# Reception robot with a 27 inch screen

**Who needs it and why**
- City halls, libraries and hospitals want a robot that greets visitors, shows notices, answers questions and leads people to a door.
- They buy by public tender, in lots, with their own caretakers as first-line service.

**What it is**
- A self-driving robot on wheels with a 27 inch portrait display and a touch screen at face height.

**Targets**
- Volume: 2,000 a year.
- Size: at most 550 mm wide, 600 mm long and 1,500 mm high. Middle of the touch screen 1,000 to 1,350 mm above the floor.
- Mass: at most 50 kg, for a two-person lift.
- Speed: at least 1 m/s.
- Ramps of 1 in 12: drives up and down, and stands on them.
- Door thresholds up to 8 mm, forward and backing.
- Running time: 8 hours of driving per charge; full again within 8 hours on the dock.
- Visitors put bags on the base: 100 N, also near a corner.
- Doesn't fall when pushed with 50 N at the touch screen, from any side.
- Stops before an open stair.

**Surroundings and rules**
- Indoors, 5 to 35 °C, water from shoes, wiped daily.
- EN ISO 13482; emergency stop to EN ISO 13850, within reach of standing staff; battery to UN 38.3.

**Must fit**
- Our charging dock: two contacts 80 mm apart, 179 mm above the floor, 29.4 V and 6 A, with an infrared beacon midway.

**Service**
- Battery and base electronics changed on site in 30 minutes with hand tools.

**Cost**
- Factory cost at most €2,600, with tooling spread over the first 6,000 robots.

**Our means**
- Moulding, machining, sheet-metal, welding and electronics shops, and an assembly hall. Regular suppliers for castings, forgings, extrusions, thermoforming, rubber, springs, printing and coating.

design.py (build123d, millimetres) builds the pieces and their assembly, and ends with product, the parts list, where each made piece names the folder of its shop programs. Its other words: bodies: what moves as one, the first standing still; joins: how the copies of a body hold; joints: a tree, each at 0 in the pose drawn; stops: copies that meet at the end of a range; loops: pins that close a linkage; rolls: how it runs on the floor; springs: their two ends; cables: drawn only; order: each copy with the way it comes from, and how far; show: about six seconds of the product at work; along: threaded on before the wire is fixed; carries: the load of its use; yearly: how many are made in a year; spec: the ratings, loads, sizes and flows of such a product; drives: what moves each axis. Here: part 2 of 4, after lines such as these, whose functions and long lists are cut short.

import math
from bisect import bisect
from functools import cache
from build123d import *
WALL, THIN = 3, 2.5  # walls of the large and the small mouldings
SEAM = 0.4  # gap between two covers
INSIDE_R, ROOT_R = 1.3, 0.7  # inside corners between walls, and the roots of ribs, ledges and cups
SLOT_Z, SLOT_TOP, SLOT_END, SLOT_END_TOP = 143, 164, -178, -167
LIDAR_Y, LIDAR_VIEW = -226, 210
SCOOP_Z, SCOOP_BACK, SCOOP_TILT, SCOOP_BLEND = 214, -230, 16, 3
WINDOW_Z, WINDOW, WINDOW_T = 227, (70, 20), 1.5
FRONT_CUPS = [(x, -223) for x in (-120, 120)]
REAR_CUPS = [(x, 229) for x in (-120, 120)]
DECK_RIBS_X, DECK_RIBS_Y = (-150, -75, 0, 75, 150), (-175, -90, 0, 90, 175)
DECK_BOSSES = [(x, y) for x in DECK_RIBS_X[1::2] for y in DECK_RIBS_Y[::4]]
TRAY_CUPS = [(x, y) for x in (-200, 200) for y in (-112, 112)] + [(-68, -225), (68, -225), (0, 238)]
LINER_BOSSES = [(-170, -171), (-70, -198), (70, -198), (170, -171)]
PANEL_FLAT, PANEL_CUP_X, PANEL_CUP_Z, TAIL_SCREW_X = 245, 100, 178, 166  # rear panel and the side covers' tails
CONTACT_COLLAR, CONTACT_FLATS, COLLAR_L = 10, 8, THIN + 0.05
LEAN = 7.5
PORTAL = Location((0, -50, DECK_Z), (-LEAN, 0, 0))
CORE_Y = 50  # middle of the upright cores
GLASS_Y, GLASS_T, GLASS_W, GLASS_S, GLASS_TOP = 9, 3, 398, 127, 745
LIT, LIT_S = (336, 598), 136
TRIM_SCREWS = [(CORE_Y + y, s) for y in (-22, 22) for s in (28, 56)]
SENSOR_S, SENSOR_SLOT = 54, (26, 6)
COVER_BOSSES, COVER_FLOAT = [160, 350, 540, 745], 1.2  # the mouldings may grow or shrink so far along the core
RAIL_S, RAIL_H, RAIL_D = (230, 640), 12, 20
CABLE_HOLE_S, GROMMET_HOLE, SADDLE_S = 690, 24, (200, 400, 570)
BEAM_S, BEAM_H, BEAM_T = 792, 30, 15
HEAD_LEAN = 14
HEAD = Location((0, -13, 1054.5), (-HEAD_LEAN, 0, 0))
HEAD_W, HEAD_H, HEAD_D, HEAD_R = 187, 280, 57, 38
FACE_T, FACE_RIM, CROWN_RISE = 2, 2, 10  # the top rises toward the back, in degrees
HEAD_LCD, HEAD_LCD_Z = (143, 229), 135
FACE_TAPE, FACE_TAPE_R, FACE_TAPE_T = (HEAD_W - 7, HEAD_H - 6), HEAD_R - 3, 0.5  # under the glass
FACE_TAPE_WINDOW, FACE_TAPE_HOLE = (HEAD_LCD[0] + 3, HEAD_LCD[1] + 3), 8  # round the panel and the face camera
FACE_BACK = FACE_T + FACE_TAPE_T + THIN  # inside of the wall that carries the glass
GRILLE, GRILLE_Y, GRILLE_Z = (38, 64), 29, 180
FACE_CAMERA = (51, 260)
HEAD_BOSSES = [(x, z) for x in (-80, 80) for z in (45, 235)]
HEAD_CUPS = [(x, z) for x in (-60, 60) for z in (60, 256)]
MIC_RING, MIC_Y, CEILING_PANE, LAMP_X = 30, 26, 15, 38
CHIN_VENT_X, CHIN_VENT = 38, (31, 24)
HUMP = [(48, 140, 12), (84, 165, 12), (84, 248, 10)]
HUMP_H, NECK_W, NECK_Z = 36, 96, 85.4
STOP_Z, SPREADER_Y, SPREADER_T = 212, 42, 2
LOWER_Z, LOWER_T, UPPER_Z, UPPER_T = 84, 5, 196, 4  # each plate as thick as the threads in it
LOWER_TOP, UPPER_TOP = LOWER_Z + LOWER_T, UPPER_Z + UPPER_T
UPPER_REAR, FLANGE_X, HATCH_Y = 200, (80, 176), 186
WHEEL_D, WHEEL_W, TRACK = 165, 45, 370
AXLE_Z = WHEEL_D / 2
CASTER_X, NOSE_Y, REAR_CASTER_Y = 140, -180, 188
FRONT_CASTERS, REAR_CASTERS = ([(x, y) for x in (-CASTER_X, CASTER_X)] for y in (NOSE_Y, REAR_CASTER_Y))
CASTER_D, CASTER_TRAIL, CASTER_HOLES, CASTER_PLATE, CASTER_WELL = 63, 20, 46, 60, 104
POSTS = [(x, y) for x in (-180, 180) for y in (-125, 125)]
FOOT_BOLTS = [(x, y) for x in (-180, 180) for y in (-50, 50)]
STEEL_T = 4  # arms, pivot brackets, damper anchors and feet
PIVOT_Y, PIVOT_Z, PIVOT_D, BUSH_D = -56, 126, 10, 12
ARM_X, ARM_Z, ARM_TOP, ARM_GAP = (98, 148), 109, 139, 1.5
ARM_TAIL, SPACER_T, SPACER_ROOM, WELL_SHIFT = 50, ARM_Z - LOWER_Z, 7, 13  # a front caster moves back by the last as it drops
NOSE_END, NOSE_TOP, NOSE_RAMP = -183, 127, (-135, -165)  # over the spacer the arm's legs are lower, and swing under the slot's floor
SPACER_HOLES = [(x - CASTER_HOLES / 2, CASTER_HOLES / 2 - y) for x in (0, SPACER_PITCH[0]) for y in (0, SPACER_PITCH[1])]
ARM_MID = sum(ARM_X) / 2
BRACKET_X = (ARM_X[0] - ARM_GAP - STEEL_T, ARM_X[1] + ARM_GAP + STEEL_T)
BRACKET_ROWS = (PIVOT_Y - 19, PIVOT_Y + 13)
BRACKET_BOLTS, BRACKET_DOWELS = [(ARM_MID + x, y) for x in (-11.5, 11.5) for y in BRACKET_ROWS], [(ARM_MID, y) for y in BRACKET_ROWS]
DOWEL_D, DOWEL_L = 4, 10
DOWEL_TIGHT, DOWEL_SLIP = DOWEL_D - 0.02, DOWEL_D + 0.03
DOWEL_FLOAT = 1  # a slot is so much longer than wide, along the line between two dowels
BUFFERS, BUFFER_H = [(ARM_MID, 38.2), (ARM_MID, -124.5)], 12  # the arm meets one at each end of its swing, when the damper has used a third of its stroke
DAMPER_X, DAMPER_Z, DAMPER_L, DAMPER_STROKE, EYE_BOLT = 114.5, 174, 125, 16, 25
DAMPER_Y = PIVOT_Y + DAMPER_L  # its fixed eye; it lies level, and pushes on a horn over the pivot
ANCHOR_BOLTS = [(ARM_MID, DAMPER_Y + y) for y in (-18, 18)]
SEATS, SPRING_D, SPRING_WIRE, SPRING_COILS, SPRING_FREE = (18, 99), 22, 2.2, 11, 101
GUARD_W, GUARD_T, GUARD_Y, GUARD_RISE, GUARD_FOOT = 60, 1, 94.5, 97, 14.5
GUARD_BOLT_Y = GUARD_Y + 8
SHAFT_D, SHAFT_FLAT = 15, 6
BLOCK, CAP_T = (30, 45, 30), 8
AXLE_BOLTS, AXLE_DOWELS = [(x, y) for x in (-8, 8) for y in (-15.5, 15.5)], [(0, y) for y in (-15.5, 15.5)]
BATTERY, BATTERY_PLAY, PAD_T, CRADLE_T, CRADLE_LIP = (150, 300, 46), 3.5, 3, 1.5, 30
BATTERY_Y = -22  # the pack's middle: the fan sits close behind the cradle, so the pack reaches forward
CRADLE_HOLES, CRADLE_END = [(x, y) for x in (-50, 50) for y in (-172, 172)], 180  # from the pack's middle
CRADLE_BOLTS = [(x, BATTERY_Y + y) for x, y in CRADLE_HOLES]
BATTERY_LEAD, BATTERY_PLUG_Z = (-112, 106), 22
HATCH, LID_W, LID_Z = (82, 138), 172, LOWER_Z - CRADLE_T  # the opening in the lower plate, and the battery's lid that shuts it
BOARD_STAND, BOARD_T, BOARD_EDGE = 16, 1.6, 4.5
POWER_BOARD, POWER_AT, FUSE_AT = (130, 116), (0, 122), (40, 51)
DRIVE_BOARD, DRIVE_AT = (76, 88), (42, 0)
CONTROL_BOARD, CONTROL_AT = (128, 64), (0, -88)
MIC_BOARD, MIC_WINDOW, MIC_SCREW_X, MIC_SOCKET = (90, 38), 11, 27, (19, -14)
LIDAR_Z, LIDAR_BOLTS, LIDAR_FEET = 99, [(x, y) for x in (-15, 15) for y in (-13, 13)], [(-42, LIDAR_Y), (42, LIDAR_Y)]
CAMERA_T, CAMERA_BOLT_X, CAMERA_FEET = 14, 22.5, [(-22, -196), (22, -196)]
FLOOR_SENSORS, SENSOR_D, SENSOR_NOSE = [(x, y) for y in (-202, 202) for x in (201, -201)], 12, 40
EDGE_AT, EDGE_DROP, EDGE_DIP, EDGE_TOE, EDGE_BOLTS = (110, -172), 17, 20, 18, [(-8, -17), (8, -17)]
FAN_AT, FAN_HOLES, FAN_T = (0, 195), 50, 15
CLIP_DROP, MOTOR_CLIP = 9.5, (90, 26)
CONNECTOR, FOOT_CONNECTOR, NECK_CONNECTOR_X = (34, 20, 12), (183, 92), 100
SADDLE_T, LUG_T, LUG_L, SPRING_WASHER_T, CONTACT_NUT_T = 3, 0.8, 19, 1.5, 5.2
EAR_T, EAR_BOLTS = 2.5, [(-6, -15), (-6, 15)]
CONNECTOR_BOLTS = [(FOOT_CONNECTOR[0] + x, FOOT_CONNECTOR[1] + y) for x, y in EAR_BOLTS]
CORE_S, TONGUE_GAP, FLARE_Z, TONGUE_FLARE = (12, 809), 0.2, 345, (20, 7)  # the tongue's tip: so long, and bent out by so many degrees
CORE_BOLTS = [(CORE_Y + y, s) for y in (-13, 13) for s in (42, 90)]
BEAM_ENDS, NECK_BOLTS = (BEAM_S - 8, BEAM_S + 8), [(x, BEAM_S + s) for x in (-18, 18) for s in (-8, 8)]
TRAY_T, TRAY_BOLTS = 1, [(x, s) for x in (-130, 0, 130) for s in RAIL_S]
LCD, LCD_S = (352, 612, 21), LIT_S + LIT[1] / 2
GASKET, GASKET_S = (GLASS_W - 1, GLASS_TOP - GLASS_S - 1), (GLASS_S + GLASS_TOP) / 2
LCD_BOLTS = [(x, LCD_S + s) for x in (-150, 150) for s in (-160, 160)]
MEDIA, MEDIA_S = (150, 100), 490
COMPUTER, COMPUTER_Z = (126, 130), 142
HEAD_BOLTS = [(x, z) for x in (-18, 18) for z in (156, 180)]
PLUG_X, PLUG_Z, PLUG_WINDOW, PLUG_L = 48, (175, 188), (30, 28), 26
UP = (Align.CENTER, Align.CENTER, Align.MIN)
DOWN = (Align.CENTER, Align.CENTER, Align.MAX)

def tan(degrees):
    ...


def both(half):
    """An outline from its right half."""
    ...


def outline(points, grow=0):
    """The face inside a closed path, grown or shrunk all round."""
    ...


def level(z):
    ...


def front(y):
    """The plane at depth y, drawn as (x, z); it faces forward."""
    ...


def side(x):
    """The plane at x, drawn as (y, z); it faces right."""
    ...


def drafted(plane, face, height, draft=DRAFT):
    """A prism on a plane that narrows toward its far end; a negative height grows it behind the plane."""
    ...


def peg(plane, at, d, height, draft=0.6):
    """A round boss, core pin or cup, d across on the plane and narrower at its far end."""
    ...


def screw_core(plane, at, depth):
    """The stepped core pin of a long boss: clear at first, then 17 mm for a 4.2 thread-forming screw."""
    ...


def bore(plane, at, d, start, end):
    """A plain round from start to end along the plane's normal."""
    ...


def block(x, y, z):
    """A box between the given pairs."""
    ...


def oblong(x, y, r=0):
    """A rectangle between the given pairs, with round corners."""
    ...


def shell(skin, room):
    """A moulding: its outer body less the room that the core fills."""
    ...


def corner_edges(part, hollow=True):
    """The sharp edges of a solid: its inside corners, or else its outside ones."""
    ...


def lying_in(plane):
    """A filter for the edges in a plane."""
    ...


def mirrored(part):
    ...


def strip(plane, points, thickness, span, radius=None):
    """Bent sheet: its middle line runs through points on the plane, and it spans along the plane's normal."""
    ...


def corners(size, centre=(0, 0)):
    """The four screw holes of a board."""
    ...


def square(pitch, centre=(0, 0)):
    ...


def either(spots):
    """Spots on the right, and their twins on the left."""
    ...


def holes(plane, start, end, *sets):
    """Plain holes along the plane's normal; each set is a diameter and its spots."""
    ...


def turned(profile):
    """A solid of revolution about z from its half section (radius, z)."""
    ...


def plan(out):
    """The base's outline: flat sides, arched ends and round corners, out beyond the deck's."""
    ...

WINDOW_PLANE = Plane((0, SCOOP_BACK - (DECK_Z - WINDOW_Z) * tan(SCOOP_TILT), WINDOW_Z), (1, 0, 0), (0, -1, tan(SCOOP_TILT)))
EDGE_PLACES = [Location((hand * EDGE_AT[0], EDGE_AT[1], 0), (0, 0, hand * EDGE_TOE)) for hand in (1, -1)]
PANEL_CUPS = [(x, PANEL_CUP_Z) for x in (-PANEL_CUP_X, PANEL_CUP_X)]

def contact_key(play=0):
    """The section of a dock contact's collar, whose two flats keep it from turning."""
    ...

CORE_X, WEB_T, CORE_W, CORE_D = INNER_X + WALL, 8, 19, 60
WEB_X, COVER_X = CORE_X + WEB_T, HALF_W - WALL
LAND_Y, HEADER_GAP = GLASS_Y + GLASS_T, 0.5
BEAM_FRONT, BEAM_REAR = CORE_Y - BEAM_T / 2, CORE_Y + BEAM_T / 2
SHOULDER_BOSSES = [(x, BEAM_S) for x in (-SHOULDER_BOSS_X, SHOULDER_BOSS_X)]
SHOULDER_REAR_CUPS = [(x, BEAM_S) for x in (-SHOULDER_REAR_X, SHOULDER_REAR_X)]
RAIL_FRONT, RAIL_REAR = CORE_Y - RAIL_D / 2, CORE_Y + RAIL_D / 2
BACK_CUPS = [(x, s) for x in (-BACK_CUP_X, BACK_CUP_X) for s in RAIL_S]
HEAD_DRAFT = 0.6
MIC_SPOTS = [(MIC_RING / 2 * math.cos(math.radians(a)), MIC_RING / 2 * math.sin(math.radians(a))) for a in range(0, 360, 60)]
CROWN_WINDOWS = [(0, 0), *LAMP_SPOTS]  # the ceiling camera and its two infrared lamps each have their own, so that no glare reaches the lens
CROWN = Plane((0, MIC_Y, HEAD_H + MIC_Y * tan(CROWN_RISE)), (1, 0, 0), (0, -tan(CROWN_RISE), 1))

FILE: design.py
def head_outline(inset, y=0):
    """The head's section at depth y."""
    edge = inset + (HEAD_D - y) * tan(HEAD_DRAFT)
    return front(y) * oblong((edge - HEAD_W / 2, HEAD_W / 2 - edge), (edge, HEAD_H + y * tan(CROWN_RISE) - inset), HEAD_R - edge)


def head_body(inset, start, end):
    return Solid.make_loft([head_outline(inset, y).outer_wire() for y in (start, end)], ruled=True)


def grille():
    """One side's speaker grille: arcs above and below, a field of holes between; and two small holes lower down."""
    width, height = GRILLE
    with BuildSketch() as pattern:
        with Locations((GRILLE_Y, GRILLE_Z)):
            for way in (1, -1):
                for radius in (5, 9.3, 13.6, width / 2 - 1.1):
                    arc = Edge.make_circle(radius, start_angle=90 * way - 62, end_angle=90 * way + 62)
                    SlotArc(Pos(0, way * (height - width) / 2) * arc, 2.2)
            with GridLocations(4.4, 4.4, 9, 5):
                Circle(1.2)
        with Locations((GRILLE_Y, 65), (GRILLE_Y, 87)):
            SlotOverall(6, 2)
    return pattern.sketch


@cache
def head_housing_skin():
    with BuildPart() as skin:
        add(head_body(0, 0, HEAD_D))
        fillet(skin.edges().group_by(Axis.Y)[0], 0.8)
        extrude(head_outline(FACE_RIM - 0.4), amount=-FACE_T - FACE_TAPE_T, mode=Mode.SUBTRACT)  # seat of the glass and its tape
        with BuildSketch(front(0)):  # windows behind the glass
            with Locations((0, HEAD_LCD_Z)):
                RectangleRounded(HEAD_LCD[0] + 2, HEAD_LCD[1] + 2, 1.5)
            with Locations(FACE_CAMERA):
                Circle(3.2)
        extrude(amount=-FACE_BACK - 0.5, mode=Mode.SUBTRACT)
        for x in (-HEAD_W / 2, HEAD_W / 2):
            extrude(side(x) * grille(), amount=THIN + 1.5, both=True, mode=Mode.SUBTRACT)
        with BuildSketch(CROWN.offset(1)):  # microphone ports round the ceiling camera
            with Locations(*MIC_SPOTS):
                Circle(0.9)
            with Locations(*CROWN_WINDOWS):
                Circle(5.2)
        extrude(amount=THIN + 2.5, dir=(0, 0, -1), mode=Mode.SUBTRACT)
        add([peg(CROWN.offset(0.2), at, CEILING_PANE + 1.2, -WINDOW_T - 0.2, CROWN_RISE + 2) for at in CROWN_WINDOWS], mode=Mode.SUBTRACT)  # seats of the panes
        with BuildSketch(level(0)):  # vents under the chin, each in a shallow recess
            with Locations((-CHIN_VENT_X, GRILLE_Y), (CHIN_VENT_X, GRILLE_Y)):
                RectangleRounded(*CHIN_VENT, 4)
        extrude(amount=0.9, taper=5, mode=Mode.SUBTRACT)
        with BuildSketch(level(0)):
            with Locations((-CHIN_VENT_X, GRILLE_Y), (CHIN_VENT_X, GRILLE_Y)):
                with GridLocations(5, 0, 5, 1):
                    SlotOverall(18, 2.2, rotation=90)
        extrude(amount=THIN + 1.5, mode=Mode.SUBTRACT)
    return skin.part


@cache
def head_housing_room():
    flange = FACE_BACK
    with BuildPart() as room:
        add(head_body(THIN, flange, HEAD_D + 1))
        fillet(room.edges().group_by(Axis.Y)[0], INSIDE_R)
        add([peg(front(flange), at, 8.6, flange - SPREADER_Y) for at in HEAD_BOSSES], mode=Mode.SUBTRACT)
        add([screw_core(front(SPREADER_Y), at, SPREADER_Y - flange + 0.6) for at in HEAD_BOSSES])
    return room.part


def make_head_housing():
    return shell(head_housing_skin(), head_housing_room())


def make_ceiling_pane():
    """Shuts the hole of the ceiling camera or of a lamp."""
    with BuildPart() as pane:
        Cylinder(CEILING_PANE / 2, WINDOW_T, align=UP)
    return pane.part


def make_head_glass():
    with BuildPart() as glass:
        extrude(head_outline(FACE_RIM), amount=-FACE_T)
        add(bore(front(0), FACE_CAMERA, 4, 1, -3), mode=Mode.SUBTRACT)
    return glass.part


def make_head_glass_tape():
    """Acrylic foam tape that bonds the glass into its seat, and shears as the housing grows with heat."""
    with BuildPart() as tape:
        with BuildSketch():
            with Locations((0, HEAD_H / 2)):
                RectangleRounded(*FACE_TAPE, FACE_TAPE_R)
            with Locations((0, HEAD_LCD_Z)):
                RectangleRounded(*FACE_TAPE_WINDOW, 2, mode=Mode.SUBTRACT)
            with Locations(FACE_CAMERA):
                Circle(FACE_TAPE_HOLE / 2, mode=Mode.SUBTRACT)
        extrude(amount=FACE_TAPE_T)
    return tape.part


def hump(wall, foot):
    """The raised part of the head's cover, which narrows into the neck."""
    start = HEAD_D - THIN - wall
    with BuildPart() as body:
        add(drafted(front(start), outline(both([(NECK_W / 2, foot)] + HUMP), -wall), -HUMP_H - THIN, 3))
        fillet([e for e in body.edges().group_by(Axis.Y)[-1] if e.center().Z > foot + 10], 5 - wall)
    return body.part


@cache
def head_cover_skin():
    rest = SPREADER_Y + SPREADER_T
    with BuildPart() as skin:
        add(hump(0, 60))
        split(bisect_by=Plane((0, HEAD_D, NECK_Z), z_dir=(0, -tan(HEAD_LEAN - LEAN), 1)))
        extrude(head_outline(THIN + SEAM, HEAD_D - THIN), amount=-THIN)
        fillet(corner_edges(skin.part).filter_by(lying_in(front(HEAD_D))), INSIDE_R)
        add([peg(front(HEAD_D - THIN), at, 12, HEAD_D - THIN - rest) for at in HEAD_CUPS])
        fillet(corner_edges(skin.part).filter_by(lying_in(front(HEAD_D - THIN))), ROOT_R)
        add([peg(front(HEAD_D), at, 8, HEAD_D - rest - 2) for at in HEAD_CUPS], mode=Mode.SUBTRACT)
        add([bore(front(rest), at, 3.4, 1, -5) for at in HEAD_CUPS], mode=Mode.SUBTRACT)
        with BuildSketch(front(HEAD_D + HUMP_H)):
            with Locations((0, STOP_Z)):
                Circle(11.15)  # 22 mm stop button
            with Locations((-50, 205), (50, 205)):  # vents
                with GridLocations(7, 0, 5, 1):
                    SlotOverall(40, 2.6, rotation=90)
        extrude(amount=THIN + 1, mode=Mode.SUBTRACT)
    return skin.part


@cache
def head_cover_room():
    return hump(THIN, -20)


def make_head_cover():
    return shell(head_cover_skin(), head_cover_room())


# ---------------------------------------------------------------- chassis and suspension
NOSE_BOLTS, CASTER_BOLTS = ([spot for at in row for spot in square(CASTER_HOLES, at)] for row in (FRONT_CASTERS, REAR_CASTERS))
SPACER_BOLTS, SPACER_TAPS = [(CASTER_X + x, NOSE_Y + y) for x, y in SPACER_HOLES], square(CASTER_HOLES) + SPACER_HOLES[1:]
BOARD_POSTS = corners(POWER_BOARD, POWER_AT) + corners(CONTROL_BOARD, CONTROL_AT) + either(corners(DRIVE_BOARD, DRIVE_AT))
TAIL_SCREWS = either([(TAIL_SCREW_X, PANEL_CUP_Z)])
DRIVER_HOLES = either([(68, y) for y in DECK_RIBS_Y[::4]])  # a driver reaches the screws of deck and power board through these
PLATE_EDGE = 205
GUARD_BOLTS = either([(TRACK / 2, y) for y in (-GUARD_BOLT_Y, GUARD_BOLT_Y)])
EDGE_SCREWS = [tuple((place * Pos(*at)).position)[:2] for place in EDGE_PLACES for at in EDGE_BOLTS]


def make_lower_plate():
    x, y = HATCH
    with BuildPart() as plate:
        with BuildSketch(level(LOWER_Z)):
            add(plan(7))
            bay = [(260, -92), (160, -92, 6), (160, -28, 6), (102, -28, 6), (102, -12, 4), (85, -12, 8), (85, 12, 8), (102, 12, 4), (102, 30, 6), (160, 30, 6), (160, 92, 6), (260, 92)]
            add([outline(bay), outline([(-x, *rest) for x, *rest in bay])], mode=Mode.SUBTRACT)  # wheel, axle clamp and motor cable
            with Locations(*FRONT_CASTERS):
                RectangleRounded(CASTER_PLATE + SPACER_ROOM, CASTER_PLATE + 2 * SPACER_ROOM, 4, mode=Mode.SUBTRACT)
            add(outline(both([(x, -y, 20), (x, -36, 6), (64, -18, 6), (64, 18, 6), (x, 36, 6), (x, y, 6)])), mode=Mode.SUBTRACT)  # boards and plugs are reached from below
            add(oblong((-31, 31), (-270, LIDAR_Y + 26), 4), mode=Mode.SUBTRACT)  # and so is the lidar
        extrude(amount=LOWER_T)
        add(holes(level(LOWER_Z), -1, LOWER_T + 1, (54, [FAN_AT]), (28, DRIVER_HOLES), (GROMMET_HOLE, [BATTERY_LEAD]), (SENSOR_D + 0.4, FLOOR_SENSORS), (6.6, POSTS),
                  (5, either(BRACKET_BOLTS) + CASTER_BOLTS + CRADLE_BOLTS), (DOWEL_TIGHT, either(BRACKET_DOWELS)),
                  (4, REAR_CUPS + TRAY_CUPS + either(BUFFERS) + GUARD_BOLTS + LIDAR_FEET + square(FAN_HOLES, FAN_AT))), mode=Mode.SUBTRACT)
    return plate.part


def make_battery_lid():
    """Plain steel between the pack and the boards."""
    with BuildPart() as lid:
        with BuildSketch(level(LID_Z)):
            RectangleRounded(LID_W, 2 * CRADLE_END, 5)
            with Locations(*CRADLE_HOLES):
                Circle(2.75, mode=Mode.SUBTRACT)
        extrude(amount=CRADLE_T)
    return lid.part


def make_upper_plate():
    """Between its two rear flanges a hand reaches the fuse and the rear panel's plugs."""
    middle, (near, far), edge = UPPER_Z + UPPER_T / 2, FLANGE_X, UPPER_REAR - UPPER_T / 2
    with BuildPart() as plate:
        with BuildSketch(level(UPPER_Z)):
            add(outline(both([(135, -232, 10), (PLATE_EDGE, -175, 10), (PLATE_EDGE, 160, 10), (193, HATCH_Y, 6)])))
            with Locations((-110, -115), (110, -115), (-110, 130), (110, 130)):  # lighten it, and let the air round the boards
                RectangleRounded(60, 64, 12, mode=Mode.SUBTRACT)
            with Locations(POWER_AT, (0, -150)):
                RectangleRounded(90, 44, 12, mode=Mode.SUBTRACT)
            with Locations(*either([DRIVE_AT])):
                RectangleRounded(50, 56, 12, mode=Mode.SUBTRACT)
        extrude(amount=UPPER_T)
        add([strip(side(0), [(HATCH_Y - 2, middle), (edge, middle), (edge, PANEL_CUP_Z - 10)], UPPER_T, span) for span in ((near, far), (-far, -near))])
        add(holes(level(UPPER_Z), -1, UPPER_T + 1, (6.6, POSTS + FOOT_BOLTS), (4.8, DECK_BOSSES + LINER_BOSSES), (4.2, BOARD_POSTS),
                  (4, FRONT_CUPS + CAMERA_FEET + either(ANCHOR_BOLTS) + EDGE_SCREWS), (3, either(CONNECTOR_BOLTS))), mode=Mode.SUBTRACT)
        add(holes(front(UPPER_REAR), -1, UPPER_T + 1, (4, PANEL_CUPS + TAIL_SCREWS)), mode=Mode.SUBTRACT)
    return plate.part


POST_H, POST_TAP = UPPER_Z - LOWER_TOP, 18
POST_SLOT = [(10, -10), (10, -3.1), (8.2, -3.1), (8.2, -5.5), (6.9, -5.5), (4.6, -3.2), (4.6, 3.2), (6.9, 5.5), (8.2, 5.5), (8.2, 3.1), (10, 3.1)]
POST_SECTION = [(x * c - y * s, x * s + y * c) for c, s in ((1, 0), (0, 1), (-1, 0), (0, -1)) for x, y in POST_SLOT]  # 20 x 20, slot 6


def make_post():
    with BuildPart() as post:
        with BuildSketch():
            Polygon(*POST_SECTION, align=None)
            Circle(2.5, mode=Mode.SUBTRACT)
        extrude(amount=POST_H)
        add([bore(level(z), (0, 0), 6, -POST_TAP, POST_TAP) for z in (0, POST_H)], mode=Mode.SUBTRACT)
    return post.part


def channel(x, foot, inner_leg, outer_leg):
    """A U of 4 mm steel between two x, standing on its web, each leg cut to its own outline."""
    half, middle = STEEL_T / 2, sum(x) / 2
    with BuildPart() as part:
        add(strip(front(0), [(x[0] + half, UPPER_Z), (x[0] + half, foot + half), (x[1] - half, foot + half), (x[1] - half, UPPER_Z)], STEEL_T, (-200, 200)))
        add(extrude(side(middle) * outline(inner_leg), amount=-40, mode=Mode.PRIVATE) + extrude(side(middle) * outline(outer_leg), amount=40, mode=Mode.PRIVATE), mode=Mode.INTERSECT)
    return part.part


PIVOT = [(PIVOT_Y, PIVOT_Z)]


def make_right_pivot_bracket():
    """Stands on the lower plate, on two dowels: the rear one in a hole, the front one in a slot."""
    near, far, knee = BRACKET_ROWS[0] - 9, BRACKET_ROWS[1] + 9, LOWER_TOP + 26
    leg = [(near, LOWER_Z), (near, knee, 6), (PIVOT_Y - 12, ARM_TOP, 10), (PIVOT_Y + 12, ARM_TOP, 10), (far, knee, 6), (far, LOWER_Z)]
    with BuildPart() as bracket:
        add(channel(BRACKET_X, LOWER_TOP, leg, leg))
        add(holes(level(LOWER_TOP), -1, 5, (5.5, BRACKET_BOLTS), (DOWEL_SLIP, BRACKET_DOWELS[1:])), mode=Mode.SUBTRACT)
        with BuildSketch(level(LOWER_TOP)):
            with Locations(BRACKET_DOWELS[0]):
                SlotCenterToCenter(DOWEL_FLOAT, DOWEL_SLIP, rotation=90)
        extrude(amount=STEEL_T, mode=Mode.SUBTRACT)
        add(holes(side(BRACKET_X[0]), -1, 5, (6.2, PIVOT)), mode=Mode.SUBTRACT)
        add(holes(side(BRACKET_X[1]), 1, -5, (PIVOT_D, PIVOT)), mode=Mode.SUBTRACT)
    return bracket.part


def make_left_pivot_bracket():
    return mirrored(make_right_pivot_bracket())


def make_right_swing_arm():
    """A channel from end to end: the axle block hangs under its tail and the caster's spacer under its nose; the inner leg rises to the damper as a horn."""
    crest = DAMPER_Z + 10
    horn = [(PIVOT_Y + 28, ARM_TOP, 12), (PIVOT_Y + 8, crest, 9), (PIVOT_Y - 8, crest, 9), (PIVOT_Y - 28, ARM_TOP, 12)]
    tail = [(NOSE_END, LOWER_Z), (ARM_TAIL, LOWER_Z), (ARM_TAIL, ARM_TOP, 6)]
    nose = [(NOSE_RAMP[0], ARM_TOP, 20), (NOSE_RAMP[1], NOSE_TOP, 20), (NOSE_END, NOSE_TOP, 9)]
    with BuildPart() as arm:
        add(channel(ARM_X, ARM_Z, tail + horn + nose, tail + nose))
        add(holes(level(ARM_Z), -1, 5, (5.5, SPACER_BOLTS),
                  *((d, [(ARM_MID + x, y) for x, y in at]) for d, at in ((4, AXLE_BOLTS), (DOWEL_TIGHT, AXLE_DOWELS)))), mode=Mode.SUBTRACT)
        add(holes(side(ARM_MID), -30, 30, (BUSH_D, PIVOT), (8.2, [(PIVOT_Y, DAMPER_Z)])), mode=Mode.SUBTRACT)
    return arm.part


def make_left_swing_arm():
    return mirrored(make_right_swing_arm())


def make_caster_spacer():
    """Reaches down from the arm's nose through the lower plate; caster and arm are screwed into it from either side. The left one lies upside down."""
    with BuildPart() as spacer:
        Box(CASTER_PLATE, CASTER_PLATE, SPACER_T, align=UP)
        add(holes(level(0), -1, SPACER_T + 1, (5, SPACER_TAPS)), mode=Mode.SUBTRACT)
    return spacer.part


def make_wheel_guard():
    """An arch over the tyre, which keeps the leads off it and its spray off them; x = 0 is the tyre's middle."""
    foot, top, knee = LOWER_TOP + GUARD_T / 2, AXLE_Z + GUARD_RISE, GUARD_RISE * tan(22.5)
    with BuildPart() as guard:
        add(strip(side(0), both([(GUARD_Y + GUARD_FOOT, foot), (GUARD_Y, foot), (GUARD_Y, top + knee - GUARD_Y), (knee, top)]), GUARD_T, (-GUARD_W / 2, GUARD_W / 2)))
        add(holes(level(LOWER_TOP), -1, 2, (5.5, [(0, -GUARD_BOLT_Y), (0, GUARD_BOLT_Y)])), mode=Mode.SUBTRACT)
    return guard.part


def make_damper_anchor():
    """An angle under the upper plate, drawn for the right side; y = 0 is the damper's fixed eye."""
    half, eye = STEEL_T / 2, DAMPER_Z
    leg, base = ARM_X[0] + half, UPPER_Z - half
    with BuildPart() as anchor:
        add(strip(front(0), [(leg, eye - 12), (leg, base), (ARM_MID + 8, base)], STEEL_T, (-25, 25)))
        add(holes(level(UPPER_Z), 1, -5, (4.5, [(x, y - DAMPER_Y) for x, y in ANCHOR_BOLTS])), mode=Mode.SUBTRACT)
        add(bore(side(leg), (0, eye), 8.2, -3, 3), mode=Mode.SUBTRACT)
    return anchor.part


PIN_CLEAR = 0.6  # the nut draws the pin's shoulder onto the bracket's inner leg; the head stands so far off the outer one
PIN_D, PIN_L, PIN_THREAD, PIN_HEAD, PIN_FLATS = PIVOT_D - 0.04, BRACKET_X[1] - BRACKET_X[0] - STEEL_T + PIN_CLEAR, 13, (16, 4), 13
PIN_END, PIN_RELIEF, PIN_CENTRE, PIN_LEAD = 6, (4.6, 2), 0.9, 0.3


def make_pivot_pin():
    """The head's bearing face is at z = 0; the M6 end points down."""
    radius, root, relief, end = PIN_D / 2, PIN_RELIEF[0] / 2, -PIN_L - PIN_RELIEF[1], -PIN_L - PIN_THREAD
    with BuildPart() as pin:
        add(turned([(0, PIN_HEAD[1]), (PIN_HEAD[0] / 2, PIN_HEAD[1]), (PIN_HEAD[0] / 2, 0), (radius, 0), (radius, PIN_LEAD - PIN_L), (radius - PIN_LEAD, -PIN_L),
                    (root, -PIN_L), (root, relief), (PIN_END / 2, relief), (PIN_END / 2, end + PIN_END / 2 - root), (root, end), (PIN_CENTRE, end), (0, end + PIN_CENTRE)]))
        add([block((way * PIN_FLATS / 2, way * 10), (-10, 10), (1, 5)) for way in (-1, 1)], mode=Mode.SUBTRACT)
    return pin.part


SEAT_PLAY, SEAT_LEAD, AXLE_HOLE = 0.06, 0.6, 4.5
DOWEL_PILOT, DOWEL_SINK = 3.8, DOWEL_L - STEEL_T + 1  # the drill before reamer and cutter, and the slot's depth
SEAT_W, SEAT_DROP = SHAFT_D + SEAT_PLAY, ARM_Z - AXLE_Z


def make_axle_block():
    """The origin is on the axle; the seat opens toward -z. The arm's rear dowel stands in a hole, its front one in a slot."""
    bottom = SEAT_DROP - BLOCK[2]
    with BuildPart() as clamp:
        add(block((-BLOCK[0] / 2, BLOCK[0] / 2), (-BLOCK[1] / 2, BLOCK[1] / 2), (bottom, SEAT_DROP)))
        with BuildSketch(side(0)):
            with Locations((0, -SEAT_PLAY / 2)):
                Circle(SEAT_W / 2)
                Rectangle(SEAT_W, 10, align=(Align.CENTER, Align.MAX))
            add(outline(both([(SEAT_W / 2 + SEAT_LEAD, bottom), (SEAT_W / 2, bottom + SEAT_LEAD)])))
        extrude(amount=BLOCK[0], both=True, mode=Mode.SUBTRACT)
        add(holes(level(0), bottom - 1, SEAT_DROP + 1, (AXLE_HOLE, AXLE_BOLTS), (DOWEL_PILOT, AXLE_DOWELS[:1]), (DOWEL_SLIP, AXLE_DOWELS[1:])), mode=Mode.SUBTRACT)
        with BuildSketch(level(SEAT_DROP)):
            with Locations(AXLE_DOWELS[0]):
                SlotCenterToCenter(DOWEL_FLOAT, DOWEL_SLIP, rotation=90)
        extrude(amount=-DOWEL_SINK, mode=Mode.SUBTRACT)
    return clamp.part


def make_axle_cap():
    with BuildPart() as cap:
        with BuildSketch():
            Rectangle(*BLOCK[:2])
            with Locations(*AXLE_BOLTS):
                Circle(AXLE_HOLE / 2, mode=Mode.SUBTRACT)
        extrude(amount=CAP_T)
    return cap.part


def make_spring():
    with BuildPart() as spring:
        with BuildSketch():
            Circle(SPRING_D / 2)
            Circle(SPRING_D / 2 - SPRING_WIRE, mode=Mode.SUBTRACT)
        extrude(amount=SEATS[1] - SEATS[0])
    return spring.part


LINER, LINER_T = (BATTERY[0] - 4, BATTERY[1] - 4), 1
CRADLE_Z = LID_Z - LINER_T - BATTERY[2] - PAD_T  # its floor's top


def make_battery_cradle():
    half, floor, top = CRADLE_T / 2, CRADLE_Z - CRADLE_T / 2, LID_Z - CRADLE_T / 2
    end, lip = BATTERY[1] / 2 + BATTERY_PLAY + half, BATTERY[0] / 2 + BATTERY_PLAY + half
    with BuildPart() as cradle:
        add(strip(side(0), [(-CRADLE_END, top), (-end, top), (-end, floor), (end, floor), (end, top), (CRADLE_END, top)], CRADLE_T, (-68, 68)))
        add(strip(front(0), [(-lip, floor + CRADLE_LIP), (-lip, floor), (lip, floor), (lip, floor + CRADLE_LIP)], CRADLE_T, (-50, 50)))
        add(holes(level(LID_Z), -3, 1, (5.5, CRADLE_HOLES)), mode=Mode.SUBTRACT)
    return cradle.part


PAD, SIDE_PAD, SIDE_PAD_T = (120, 40), (80, 20), 5


def pad(size, thickness):
    with BuildPart() as foam:
        with BuildSketch():
            RectangleRounded(*size, 3)
        extrude(amount=thickness)
    return foam.part


def make_battery_pad():
    return pad(PAD, PAD_T + 1)  # squeezed to 3


def make_battery_side_pad():
    return pad(SIDE_PAD, SIDE_PAD_T)  # squeezed to 3.5: the four take a pack that is 2 larger or smaller


def make_battery_liner():
    """Keeps the pack off its lid."""
    return pad(LINER, LINER_T)


def make_lidar_mount():
    foot, top = LOWER_Z - 1, LIDAR_Z - 1
    with BuildPart() as mount:
        add(strip(front(LIDAR_Y), [(-50, foot), (-28, foot), (-28, top), (28, top), (28, foot), (50, foot)], 2, (-20, 20)))
        add(holes(level(LOWER_Z), -3, 25, (4.5, LIDAR_FEET), (3.4, [(x, LIDAR_Y + y) for x, y in LIDAR_BOLTS])), mode=Mode.SUBTRACT)
    return mount.part


CAMERA_PLANE = WINDOW_PLANE.offset(-WALL - 1) * Pos(0, -0.5)  # the depth camera's face


def make_camera_bracket():
    back = Plane(CAMERA_PLANE).offset(-CAMERA_T - 1)
    top, foot = back.from_local_coords((0, 9, 0)), UPPER_TOP + 1
    with BuildPart() as bracket:
        add(strip(side(0), [(top.Y, top.Z), (top.Y - (top.Z - foot) * tan(SCOOP_TILT), foot), (-186, foot)], 2, (-32, 32)))
        add(holes(level(UPPER_TOP), -1, 3, (4.5, CAMERA_FEET)), mode=Mode.SUBTRACT)
        add(holes(back, -2, 2, (3.4, either([(CAMERA_BOLT_X, 0)]))), mode=Mode.SUBTRACT)
    return bracket.part


EDGE_SEAT = Plane((0, 0, UPPER_Z - EDGE_DROP), (1, 0, 0), (0, -1, -tan(EDGE_DIP)))  # the face on which an edge sensor's shoulder bears


def make_edge_bracket():
    """An angle under the upper plate that tips an edge sensor down."""
    tip, base = EDGE_SEAT.from_local_coords((0, -10.5, -1)), UPPER_Z - 1
    with BuildPart() as bracket:
        add(strip(side(0), [(tip.Y, tip.Z), (tip.Y - (base - tip.Z) * tan(EDGE_DIP), base), (EDGE_BOLTS[0][1] - 7, base)], 2, (-15, 15)))
        add(holes(level(UPPER_Z), -3, 1, (4.5, EDGE_BOLTS)), mode=Mode.SUBTRACT)
        add(bore(EDGE_SEAT, (0, 0), SENSOR_D + 0.4, -3, 1), mode=Mode.SUBTRACT)
    return bracket.part


# ---------------------------------------------------------------- portal frame
TONGUE_X = WEB_X + TONGUE_GAP


def upright(y, s):
    """A point of the portal's side view in the robot's coordinates."""
    spot = (PORTAL * Pos(0, y, s)).position
    return spot.Y, spot.Z

def make_right_foot():
    """An angle from post to post, with a tongue that stands in the core's channel. The tongue's flared tip leads the core in, and the core's flanges land on its two shoulders.
    The holes in the base are wide: both feet are bolted down against a gauge bar between their tongues."""
    half, near, far, lip, seat = STEEL_T / 2, CORE_Y - 25.5, CORE_Y + 25.5, UPPER_TOP + 24, CORE_S[0]
    (tip, angle), wall, straight = TONGUE_FLARE, TONGUE_X + half, 120
    shape = [(-135, UPPER_Z), (135, UPPER_Z), (135, lip, 6), (*upright(far + 5.5, -7), 6), upright(far + 5.5, seat), upright(far, seat), upright(far, straight), upright(far - 6, straight + 20),
             upright(near + 6, straight + 12), upright(near, straight - 8), upright(near, seat), upright(near - 5.5, seat), (*upright(near - 5.5, -14), 6), (-135, lip, 6)]
    with BuildPart() as foot:
        add(strip(front(0), [(166, UPPER_TOP + half), (wall, UPPER_TOP + half), (wall, FLARE_Z), (wall + tip * tan(angle), FLARE_Z + tip)], STEEL_T, (-140, 140)))
        extrude(side(160) * outline(shape), amount=70, mode=Mode.INTERSECT)
        add(holes(level(UPPER_TOP), -1, 5, (7, POSTS + FOOT_BOLTS)), mode=Mode.SUBTRACT)
        add(holes(side(TONGUE_X), -1, 5, (6.6, [upright(*at) for at in CORE_BOLTS]), (10, [upright(CORE_Y, SENSOR_S)])), mode=Mode.SUBTRACT)
    return foot.part


def make_left_foot():
    return mirrored(make_right_foot())


CORE_SECTION = [(x, way * y) for way in (1, -1) for x, y in [(0, CORE_D / 2), (CORE_W, CORE_D / 2), (CORE_W, CORE_D / 2 - 4), (WEB_T, CORE_D / 2 - 4)][::way]]
SADDLES = [(CORE_Y, s) for s in SADDLE_S]
CORE_HOLES = [(d, [(y - CORE_Y, s) for y, s in spots]) for d, spots in (
    (4, TRIM_SCREWS + SADDLES), (6, CORE_BOLTS), (3 + 2 * COVER_FLOAT, [(CORE_Y, s) for s in COVER_BOSSES]), (6.6, [(CORE_Y, s) for s in RAIL_S + BEAM_ENDS]),
    (10, [(CORE_Y, SENSOR_S)]), (GROMMET_HOLE, [(CORE_Y, CABLE_HOLE_S)]))]


def make_upright_core():
    """A channel that opens outward: the cables lie in it."""
    with BuildPart() as core:
        with BuildSketch(level(CORE_S[0])):
            add(outline(CORE_SECTION))
        extrude(amount=CORE_S[1] - CORE_S[0])
        add(holes(side(0), -1, WEB_T + 1, *CORE_HOLES), mode=Mode.SUBTRACT)
    return core.part


END_TAP, END_DRILL = 16, 21
RAIL_HOLES = [(d, [(x, 0) for x, s in at if s == RAIL_S[0]]) for d, at in ((4.5, TRAY_BOLTS), (4, BACK_CUPS))]
BEAM_HOLES = [(d, [(x, s - BEAM_S) for x, s in at]) for d, at in ((4.8, SHOULDER_BOSSES), (4, SHOULDER_REAR_CUPS), (5, NECK_BOLTS))]


def cross_bar(depth, height, ends, cross_holes):
    with BuildPart() as bar:
        Box(2 * CORE_X, depth, height)
        for x in (-CORE_X, CORE_X):
            add(holes(side(x), -END_TAP, END_TAP, (6, [(0, z) for z in ends])), mode=Mode.SUBTRACT)
            add(holes(side(x), -END_DRILL, END_DRILL, (5, [(0, z) for z in ends])), mode=Mode.SUBTRACT)
        add(holes(front(0), -depth, depth, *cross_holes), mode=Mode.SUBTRACT)
    return bar.part


def make_display_rail():
    return cross_bar(RAIL_D, RAIL_H, [0], RAIL_HOLES)


def make_top_beam():
    return cross_bar(BEAM_T, BEAM_H, [s - BEAM_S for s in BEAM_ENDS], BEAM_HOLES)


GASKET_T = 1
LCD_Y, TRAY_Y = LAND_Y + GASKET_T, RAIL_FRONT - TRAY_T
MEDIA_POSTS = corners(MEDIA, (0, MEDIA_S))
LCD_PLUG = (0, 590)


def make_display_tray():
    """With panel, glass and media board it is one module, built flat and screwed to the rails from behind."""
    lip, floor, wall = LCD_Y + TRAY_T / 2, TRAY_Y + TRAY_T / 2, LCD[0] / 2 + 3
    with BuildPart() as tray:
        add(strip(level(0), [(-198, lip), (-wall, lip), (-wall, floor), (wall, floor), (wall, lip), (198, lip)], TRAY_T, (GLASS_S + 2, GLASS_TOP - 1)))
        with BuildSketch(front(RAIL_FRONT + 1)):
            with Locations(LCD_PLUG):
                RectangleRounded(80, 36, 8)
            with Locations((-62, 335), (62, 335)):  # lets the panel's heat out
                RectangleRounded(100, 130, 12)
        extrude(amount=3, mode=Mode.SUBTRACT)
        add(holes(front(RAIL_FRONT), -1, 2, (5.4, TRAY_BOLTS), (4.5, LCD_BOLTS), (4.2, MEDIA_POSTS)), mode=Mode.SUBTRACT)
    return tray.part


LCD_PAD, LCD_PAD_T = (60, 30), 7


def make_display_pad():
    return pad(LCD_PAD, LCD_PAD_T)  # squeezed to 5


def make_glass_gasket():
    """Black foam tape that bonds the glass to the tray and frames the lit area."""
    with BuildPart() as gasket:
        with BuildSketch():
            with Locations((0, GASKET_S)):
                RectangleRounded(*GASKET, 2)
            with Locations((0, LCD_S)):
                RectangleRounded(*LIT, 1, mode=Mode.SUBTRACT)
        extrude(amount=GASKET_T)
    return gasket.part


# ---------------------------------------------------------------- head frame
MIC_GASKET, MIC_GASKET_T, MIC_PORT = (42, 37), 3, 3.5
MIC_DROP, MIC_STAND, BRACKET_T, BRACKET_BEND_R = THIN + 2 + BOARD_T, 10, 5, 10
SHELF = CROWN.offset(-MIC_DROP - MIC_STAND)  # underside of the spreader's top flange
COMPUTER_POSTS = corners(COMPUTER, (0, COMPUTER_Z))
MIC_POSTS = either([(MIC_SCREW_X, 0)])


def make_heat_spreader():
    middle, tip = SPREADER_Y + SPREADER_T / 2, SHELF.from_local_coords((0, -16, SPREADER_T / 2))
    with BuildPart() as spreader:
        with BuildSketch(front(SPREADER_Y)):
            add(outline(both([(87, 36, 6), (87, 56, 4), (74, 70, 6), (74, 214, 6), (87, 226, 4), (87, 244, 4), (68, 263, 4)])))
            with Locations(*either([(PLUG_X, sum(PLUG_Z) / 2)])):  # the computer's plugs stand through these, into the cover's hump
                RectangleRounded(*PLUG_WINDOW, 3, mode=Mode.SUBTRACT)
        extrude(amount=-SPREADER_T)
        add(strip(side(0), [(middle, 250), (middle, tip.Z + (middle - tip.Y) * tan(CROWN_RISE)), (tip.Y, tip.Z)], SPREADER_T, (-36, 36)))
        add(holes(front(SPREADER_Y), 1, -3, (4.8, HEAD_BOSSES), (4.2, HEAD_CUPS), (3.4, COMPUTER_POSTS), (5.4, HEAD_BOLTS)), mode=Mode.SUBTRACT)
        add(holes(SHELF, -1, 3, (4.2, MIC_POSTS)), mode=Mode.SUBTRACT)
    return spreader.part


def make_microphone_gasket():
    """Closed-cell foam, squeezed to 2: it seals each microphone to its own port. The dust mesh on its face is left out"""
    with BuildPart() as gasket:
        with BuildSketch():
            RectangleRounded(*MIC_GASKET, 3)
            Circle(MIC_WINDOW / 2, mode=Mode.SUBTRACT)
            with Locations(*MIC_SPOTS):
                Circle(MIC_PORT / 2, mode=Mode.SUBTRACT)
        extrude(amount=MIC_GASKET_T)
    return gasket.part


def in_head(y, s):
    """A point of the portal's side view in the head's coordinates."""
    spot = (HEAD.inverse() * PORTAL * Pos(0, y, s)).position
    return spot.Y, spot.Z


BEAM_BACK = Plane((HEAD.inverse() * PORTAL * front(BEAM_REAR).location))


def make_head_bracket():
    top, neck, foot = SPREADER_Y + SPREADER_T + BRACKET_T / 2, HEAD_D + 11.5, BEAM_REAR + BRACKET_T / 2
    with BuildPart() as bracket:
        add(strip(side(0), [(top, 190), (top, 138), (neck, 110), (neck, 64), in_head(foot, 826), in_head(foot, BEAM_S - BEAM_H / 2 - 1)], BRACKET_T, (-30, 30), BRACKET_BEND_R))
        add(holes(front(top), -BRACKET_T, BRACKET_T, (4.5, HEAD_BOLTS)), mode=Mode.SUBTRACT)
        add(holes(BEAM_BACK, 1, -BRACKET_T - 1, (5.5, NECK_BOLTS)), mode=Mode.SUBTRACT)
    return bracket.part


CONTACT_D, CONTACT_H, CONTACT_STUD, CONTACT_RELIEF = 24, 5, 19, (4.6, 1.5)


def make_charge_contact():
    """The face that bears on the panel is at z = 0; the M6 stud points down. Washer and first nut seat on the collar, which is longer than the panel is thick,
    and a second nut with a spring washer clamps the lug on the first: no plastic lies in either clamp."""
    radius, root, relief = CONTACT_D / 2, CONTACT_RELIEF[0] / 2, -COLLAR_L - CONTACT_RELIEF[1]
    with BuildPart() as contact:
        add(turned([(0, CONTACT_H), (radius - 1, CONTACT_H), (radius, CONTACT_H - 1), (radius, 0), (root, 0), (root, relief), (3, relief),
                    (3, 3 - root - CONTACT_STUD), (root, -CONTACT_STUD), (0, -CONTACT_STUD)]))
        extrude(contact_key(), amount=-COLLAR_L)
    return contact.part


# ---------------------------------------------------------------- circuit boards
def bare_board(size, screws, others=()):
    with BuildPart() as board:
        with BuildSketch():
            RectangleRounded(*size, 2)
        extrude(amount=BOARD_T)
        add(holes(level(0), -1, 3, (3.2, screws), *others), mode=Mode.SUBTRACT)
    return board.part


def make_power_board():
    return bare_board(POWER_BOARD, corners(POWER_BOARD), [(2.4, [FUSE_AT])])


def make_drive_board():
    return bare_board(DRIVE_BOARD, corners(DRIVE_BOARD))


def make_controller_board():
    return bare_board(CONTROL_BOARD, corners(CONTROL_BOARD))


def make_microphone_board():
    return bare_board(MIC_BOARD, MIC_POSTS, [(MIC_WINDOW, [(0, 0)])])


def solid_of(*bodies, less=()):
    with BuildPart() as unit:
        add(list(bodies))
        if less:
            add(list(less), mode=Mode.SUBTRACT)
    return unit.part


def ring(inner, outer, low, high):
    return turned([(inner, low), (outer, low), (outer, high), (inner, high)])


def tapped(d, *spans, male=False, pitch=None):
    """Threads of a bought unit, each from one point to another."""
    return [{"male": male, "d": d, "pitch": pitch or {3: 0.5, 4: 0.7, 6: 1, 8: 1.25}[d], "from": list(a), "to": list(b)} for a, b in spans]


# Hub motor: z runs outward along the axle from the middle of the tyre, x points down to the shaft's flat
HUB_HALF, HUB_RIM, HUB_SLOTS, HUB_POLES = WHEEL_W / 2, 69, 27, 30
SHAFT_END, SHAFT_SHOULDER = ARM_MID - BLOCK[0] / 2 - 1 - TRACK / 2, ARM_MID + BLOCK[0] / 2 - TRACK / 2
HUB_BEARINGS = (-21.5, 10)


def stator_teeth():
    with BuildSketch() as teeth:
        Circle(44)
        Circle(38, mode=Mode.SUBTRACT)
        with PolarLocations(50, HUB_SLOTS):
            Rectangle(14, 5)
        with PolarLocations(57.2, HUB_SLOTS):
            Rectangle(2, 11)
    return extrude(teeth.sketch, amount=12, both=True, mode=Mode.PRIVATE)


def make_hub_stator():
    shaft = turned([(0, 19.5), (7.5, 19.5), (7.5, 10), (10, 10), (10, 3), (38.5, 3), (38.5, -3), (10, -3), (10, -12.5), (7.5, -12.5), (7.5, -21.5),
                    (10, -21.5), (10, SHAFT_SHOULDER), (7.5, SHAFT_SHOULDER), (7.5, SHAFT_END + 0.5), (7, SHAFT_END), (4.5, SHAFT_END), (4.5, -6), (0, -6)])
    return solid_of(shaft, stator_teeth(), less=[block((SHAFT_FLAT, 9), (-9, 9), (SHAFT_END - 1, SHAFT_SHOULDER))])


def make_hub_winding():
    return solid_of(ring(44.5, 55.8, -15.5, 15.5), less=[stator_teeth()])


def make_hub_encoder():
    return solid_of(ring(14, 36, -4.6, -3), *(Rot(Z=a) * block((28, 33), (-2, 2), (-6.2, -4)) for a in (-16, 0, 16, 180)))


def make_hub_magnets():
    with BuildPart() as magnets:
        add(ring(61.6, 65, -13, 13))
        with PolarLocations(60.5, HUB_POLES):
            Box(3, 11, 24)
    return magnets.part


def make_hub_rotor():
    return solid_of(turned([(0, HUB_HALF), (HUB_RIM, HUB_HALF), (HUB_RIM, -17.5), (65, -17.5), (65, 18), (20, 18), (20, 10), (16, 10), (16, 19), (13, 19), (13, 20.3), (0, 20.3)]))


def make_hub_cover():
    return solid_of(turned([(13, -HUB_HALF), (HUB_RIM, -HUB_HALF), (HUB_RIM, -17.5), (20, -17.5), (20, -12.5), (16, -12.5), (16, -21.5), (13, -21.5)]))


def make_hub_inner_ring():
    return solid_of(ring(7.5, 10.2, 0, 9))  # 6002


def make_hub_outer_ring():
    return solid_of(ring(10.3, 16, 0, 9))


def make_tyre():
    tread = [(AXLE_Z - drop, z + step) for z in (-9, 9) for drop, step in ((0, -1.5), (2, -1.5), (2, 1.5), (0, 1.5))]
    return solid_of(turned([(HUB_RIM, -HUB_HALF), (AXLE_Z, -HUB_HALF, 7), *tread, (AXLE_Z, HUB_HALF, 7), (HUB_RIM, HUB_HALF)]))


# Caster: the origin is on the floor under the swivel
def make_caster_plate():
    with BuildPart() as plate:
        with BuildSketch(level(LOWER_Z)):
            RectangleRounded(CASTER_PLATE, CASTER_PLATE, 6)
            with Locations(*square(CASTER_HOLES)):
                Circle(2.8, mode=Mode.SUBTRACT)
        extrude(amount=-2.5)
        add(turned([(0, 82), (22, 82), (22, 76), (5, 76), (5, 70), (10, 70), (10, 67.5), (0, 67.5)]))  # upper race and king pin
    return plate.part


def make_caster_fork():
    axle = (CASTER_TRAIL, CASTER_D / 2)
    leg = outline([(-15, 73), (-15, 62, 8), (axle[0] - 5, axle[1] - 9, 7), (axle[0] + 11, axle[1] - 7, 7), (15, 73)])
    return solid_of(ring(5.05, 22, 70.05, 75.95), *(Solid.extrude(side(x) * leg, (2.5, 0, 0)) for x in (-15.5, 13)), bore(side(0), axle, 8, -17, 17))


def make_caster_wheel():
    radius = CASTER_D / 2
    return solid_of(turned([(4.05, -12.8), (9, -12.8), (9, -9), (23, -9), (23, -12), (radius, -12, 5), (radius, 12, 5), (23, 12), (23, 9), (9, 9), (9, 12.8), (4.05, 12.8)]))


# Damper: z runs from the fixed eye to the moving one, x along the eyes
EYE_X = ARM_X[0] + STEEL_T


def damper_eye(z, *body):
    return solid_of(bore(side(0), (0, z), 18, 0.5 - EYE_BOLT / 2, EYE_BOLT / 2 - 0.5), *body, less=[bore(side(0), (0, z), 10.06, -30, 30)])


def make_damper_body():
    return damper_eye(0, turned([(0, 6), (6, 6), (6, SEATS[0] - 3), (12, SEATS[0] - 3), (12, SEATS[0]), (8.4, SEATS[0]), (8.4, 76), (3.04, 76), (3.04, 20), (0, 20)]))


def make_damper_rod():
    return solid_of(bore(level(0), (0, 0), 6, 38, SEATS[1] + 10))


def make_damper_end():
    seat = SEATS[1]
    return damper_eye(DAMPER_L, turned([(3, seat - 4), (8.4, seat - 4), (8.4, seat), (12, seat), (12, seat + 3), (6, seat + 3), (6, DAMPER_L - 6), (0, DAMPER_L - 6), (0, seat + 13), (3, seat + 13)]))


def shoulder_screw(length):
    """ISO 7379, 10 mm shoulder and M8 end."""
    return solid_of(turned([(0, 7), (8, 7), (8, 0), (5, 0), (5, -length), (4, -length), (4, -length - 13), (0, -length - 13)]), less=[hexagon(5, 2.8, 8)])


def make_bush():
    seat = (BUSH_D + 0.06) / 2  # tight in its H7 hole
    free = (PIVOT_D + 0.1) / 2  # the bore as sold; pressed in, it closes to 10 E10
    return solid_of(turned([(free, 1), (9, 1), (9, 0), (seat, 0), (seat, -4.5), (seat - 0.3, -5), (free, -5)]))


def make_buffer():
    return solid_of(turned([(0, BUFFER_H), (6.75, BUFFER_H), (7.5, BUFFER_H - 0.75), (7.5, 0), (2, 0), (2, -6), (0, -6)]))


def make_battery():
    with BuildPart() as pack:
        Box(*BATTERY, align=UP)
        fillet(pack.edges().filter_by(Axis.Z), 6)
        with Locations((-BATTERY[0] / 2, BATTERY_LEAD[1] - BATTERY_Y, BATTERY_PLUG_Z)):
            Box(8, 18, 9)  # XT60 socket
    return pack.part


def grommet(wall):
    hole, rim = GROMMET_HOLE / 2, GROMMET_HOLE / 2 + 1.5
    return solid_of(turned([(9.5, -1.5), (rim, -1.5), (rim, 0), (hole, 0), (hole, wall), (rim, wall), (rim, wall + 1.5), (9.5, wall + 1.5)]))


def make_cable_clip():
    """It sticks on at z = 0 and hangs below; the cables run along x."""
    eye = (0, -CLIP_DROP)
    return solid_of(block((-10, 10), (-10, 10), (-1.5, 0)), bore(side(0), eye, 17, -4, 4), less=[bore(side(0), eye, 14, -5, 5)])


def make_harness_connector():
    """Socket and latched plug, mated along x. It sticks on at z = 0 and hangs below; the plug, with its latch, leaves toward +x."""
    length, width, height = CONNECTOR
    socket, plug = block((-length / 2, 5), (-width / 2, width / 2), (-height, 0)), block((5, length / 2), (1 - width / 2, width / 2 - 1), (1 - height, -1))
    return solid_of(socket, plug, block((0, length / 2 - 2), (-2.5, 2.5), (-height - 2, 1 - height)))


def make_foot_connector():
    """The same, with a flange on the socket for two screws."""
    (x, near), (_, far) = EAR_BOLTS
    flange = Solid.extrude(oblong((x - 5, x + 5), (near - 4, far + 4), 3), (0, 0, -EAR_T))
    return solid_of(make_harness_connector(), flange, less=holes(level(0), -EAR_T - 1, 1, (3.4, EAR_BOLTS)))


def make_cable_saddle():
    """It is screwed down at z = 0; the leads run along y under its two wings."""
    section = outline(both([(6, 0), (6, 4.8), (23.6, 4.8), (23.6, 0), (25, 0), (25, 6.4, 2), (4.5, 6.4), (4.5, SADDLE_T)]))
    return solid_of(Solid.extrude(front(5) * section, (0, -10, 0)), less=[bore(level(0), (0, 0), 4.4, -1, 7)])


def make_ring_lug():
    """Its crimp barrel points to -y."""
    return solid_of(ring(3.2, 6, 0, LUG_T), block((-2, 2), (-11, -5), (0, LUG_T)), bore(front(0), (0, 2), 4.4, 10, LUG_L), less=[bore(front(0), (0, 2), 2.6, 11, LUG_L)])


def barrel_sensor(nose, thread):
    """Its shoulder bears at z = 0, the lens is on the nose above it, and the M12 x 1 barrel points down."""
    return solid_of(turned([(0, nose - 1), (5, nose - 1), (5, nose), (8, nose), (8, 0), (SENSOR_D / 2, 0), (SENSOR_D / 2, -thread), (0, -thread)]))


def make_lidar():
    top, slot = SLOT_Z - THIN - 1.5 - LIDAR_Z, SLOT_Z - LIDAR_Z
    turret = turned([(0, 1), (18, 1), (18, slot + 4), (16.5, slot + 5), (16.5, slot + 15), (18, slot + 16), (18, slot + 19, 1.5), (0, slot + 19)])
    return solid_of(Solid.extrude(oblong((-22, 22), (-22, 22), 6), (0, 0, top)), turret, less=holes(level(0), 0, 7, (3, LIDAR_BOLTS)))


def make_depth_camera():
    return solid_of(Solid.extrude(oblong((-38, 38), (-8, 8), 6), (0, 0, -CAMERA_T)),
                    less=holes(level(0), -1, 1, (8, [(-24, 0), (24, 0)]), (6, [(-8, 0), (8, 0)])) + holes(level(-CAMERA_T), -1, 7, (3, either([(CAMERA_BOLT_X, 0)]))))


def make_fan():
    with BuildPart() as fan:
        with BuildSketch():
            RectangleRounded(60, 60, 4)
            Circle(28.5, mode=Mode.SUBTRACT)
            Circle(13)
            with PolarLocations(20.5, 7):
                Rectangle(18, 5, rotation=20)
            with Locations(*square(FAN_HOLES)):
                Circle(2.2, mode=Mode.SUBTRACT)
        extrude(amount=FAN_T)
    return fan.part


def make_rocker_switch():
    """For a 19.3 x 13 cut-out: a sprung barb at each end catches behind the panel."""
    barb = [(8, -11), (9.3, -11), (10.1, -THIN - 0.15), (9.3, -THIN - 0.15), (8.6, -10), (8, -10)]
    barbs = [Solid.extrude(front(3) * outline([(way * x, z) for x, z in barb]), (0, -6, 0)) for way in (-1, 1)]
    rocker = Solid.extrude(front(5) * outline([(-8.3, 2), (8.3, 2), (8.3, 5), (0, 3.2), (-8.3, 2.6)]), (0, -10, 0))
    return solid_of(block((-10.5, 10.5), (-7.5, 7.5), (0, 2)), block((-9.5, 9.5), (-6.35, 6.35), (-2, 0)), block((-8.1, 8.1), (-6.35, 6.35), (-11, 0)),
                    block((-3.9, 3.9), (-2.4, 2.4), (-17, -11)), rocker, *barbs)


def make_charge_socket():
    return solid_of(turned([(2.8, 2), (5, 2), (5, 0), (4, 0), (4, -8), (3.25, -8), (3.25, -13), (0, -13), (0, -7), (2.8, -7)]))


def make_deck_sensor():
    with BuildPart() as sensor:
        with BuildSketch():
            SlotOverall(SENSOR_SLOT[0] - 0.4, SENSOR_SLOT[1] - 0.4)
        extrude(amount=WALL)
        Cylinder(2.6, WEB_T, align=DOWN)
    return sensor.part


def make_display_panel():
    back = LCD_Y + LCD[2]
    return solid_of(block((-LCD[0] / 2, LCD[0] / 2), (LCD_Y, back), (LCD_S - LCD[1] / 2, LCD_S + LCD[1] / 2)), block((-25, 25), (back, back + 4), (LCD_PLUG[1] - 6, LCD_PLUG[1] + 6)),
                    *holes(front(0), -back, -TRAY_Y, (10, LCD_BOLTS)), less=holes(front(TRAY_Y), 0, 8, (4, LCD_BOLTS)))


def make_media_board():
    parts = [block((-20, 20), (-20, 20), (1, 11)), block((-60, -30), (38, 50), (1, 8)), block((-15, 15), (40, 50), (1, 8)), block((30, 60), (38, 50), (1, 8))]
    return solid_of(bare_board(MEDIA, corners(MEDIA)), *parts)


def make_head_panel():
    return solid_of(block((-HEAD_LCD[0] / 2, HEAD_LCD[0] / 2), (FACE_T, FACE_T + 5), (HEAD_LCD_Z - HEAD_LCD[1] / 2, HEAD_LCD_Z + HEAD_LCD[1] / 2)))


COMPUTER_Y, CHIP_Z = SPREADER_Y - 12, 102
COMPUTER_PLUGS = dict(video=((PLUG_X, PLUG_Z[0]), (20, 11)), supply=((PLUG_X, PLUG_Z[1]), (9, 9)), usb=((-PLUG_X, PLUG_Z[0]), (16, 8)), link=((-PLUG_X, PLUG_Z[1]), (8, 6)))  # place and size


def make_computer():
    """Drawn with its four plugs in: HDMI, 12 V, USB-A and CAN."""
    back = COMPUTER_Y + BOARD_T
    board = block((-COMPUTER[0] / 2, COMPUTER[0] / 2), (COMPUTER_Y, back), (COMPUTER_Z - COMPUTER[1] / 2, COMPUTER_Z + COMPUTER[1] / 2))
    sockets = [block((x - 12, x + 12), (back, back + 5), (PLUG_Z[0] - 6, PLUG_Z[1] + 6)) for x in (-PLUG_X, PLUG_X)]
    sockets += [block((x - w / 2, x + w / 2), (back + 5, back + 5 + PLUG_L), (z - h / 2, z + h / 2)) for (x, z), (w, h) in COMPUTER_PLUGS.values()]
    return solid_of(board, block((-22, 22), (back, SPREADER_Y - 1.5), (CHIP_Z - 20, CHIP_Z + 14)), block((-45, -5), (COMPUTER_Y - 4, COMPUTER_Y), (150, 190)), *sockets,
                    *holes(front(0), -back, -SPREADER_Y, (6, COMPUTER_POSTS)), less=holes(front(SPREADER_Y), 0, 7, (3, COMPUTER_POSTS)))


def make_thermal_pad():
    return solid_of(block((-19, 19), (SPREADER_Y - 1.5, SPREADER_Y + 0.5), (CHIP_Z - 17, CHIP_Z + 11)))  # squeezed to 1.5


def make_speaker():
    with BuildPart() as speaker:
        with BuildSketch():
            RectangleRounded(GRILLE[0] + 4, GRILLE[1] + 2, 8)
        extrude(amount=-12)
        with BuildSketch():
            SlotOverall(GRILLE[1] - 4, GRILLE[0] - 2, rotation=90)
        extrude(amount=-2, mode=Mode.SUBTRACT)
    return speaker.part


def camera_module(height, lens, reach):
    return solid_of(block((-7, 7), (-7, 7), (0, height)), bore(level(0), (0, 0), lens, height, reach))


def make_antenna():
    return solid_of(block((-6, 6), (-18, 18), (-0.6, 0)))


def make_stop_button():
    return solid_of(turned([(0, 22), (16, 20, 3), (16, 13), (8, 11), (8, 4), (14.5, 4), (14.5, 0), (11, 0), (11, -14), (10, -14), (10, -34), (0, -34)]))
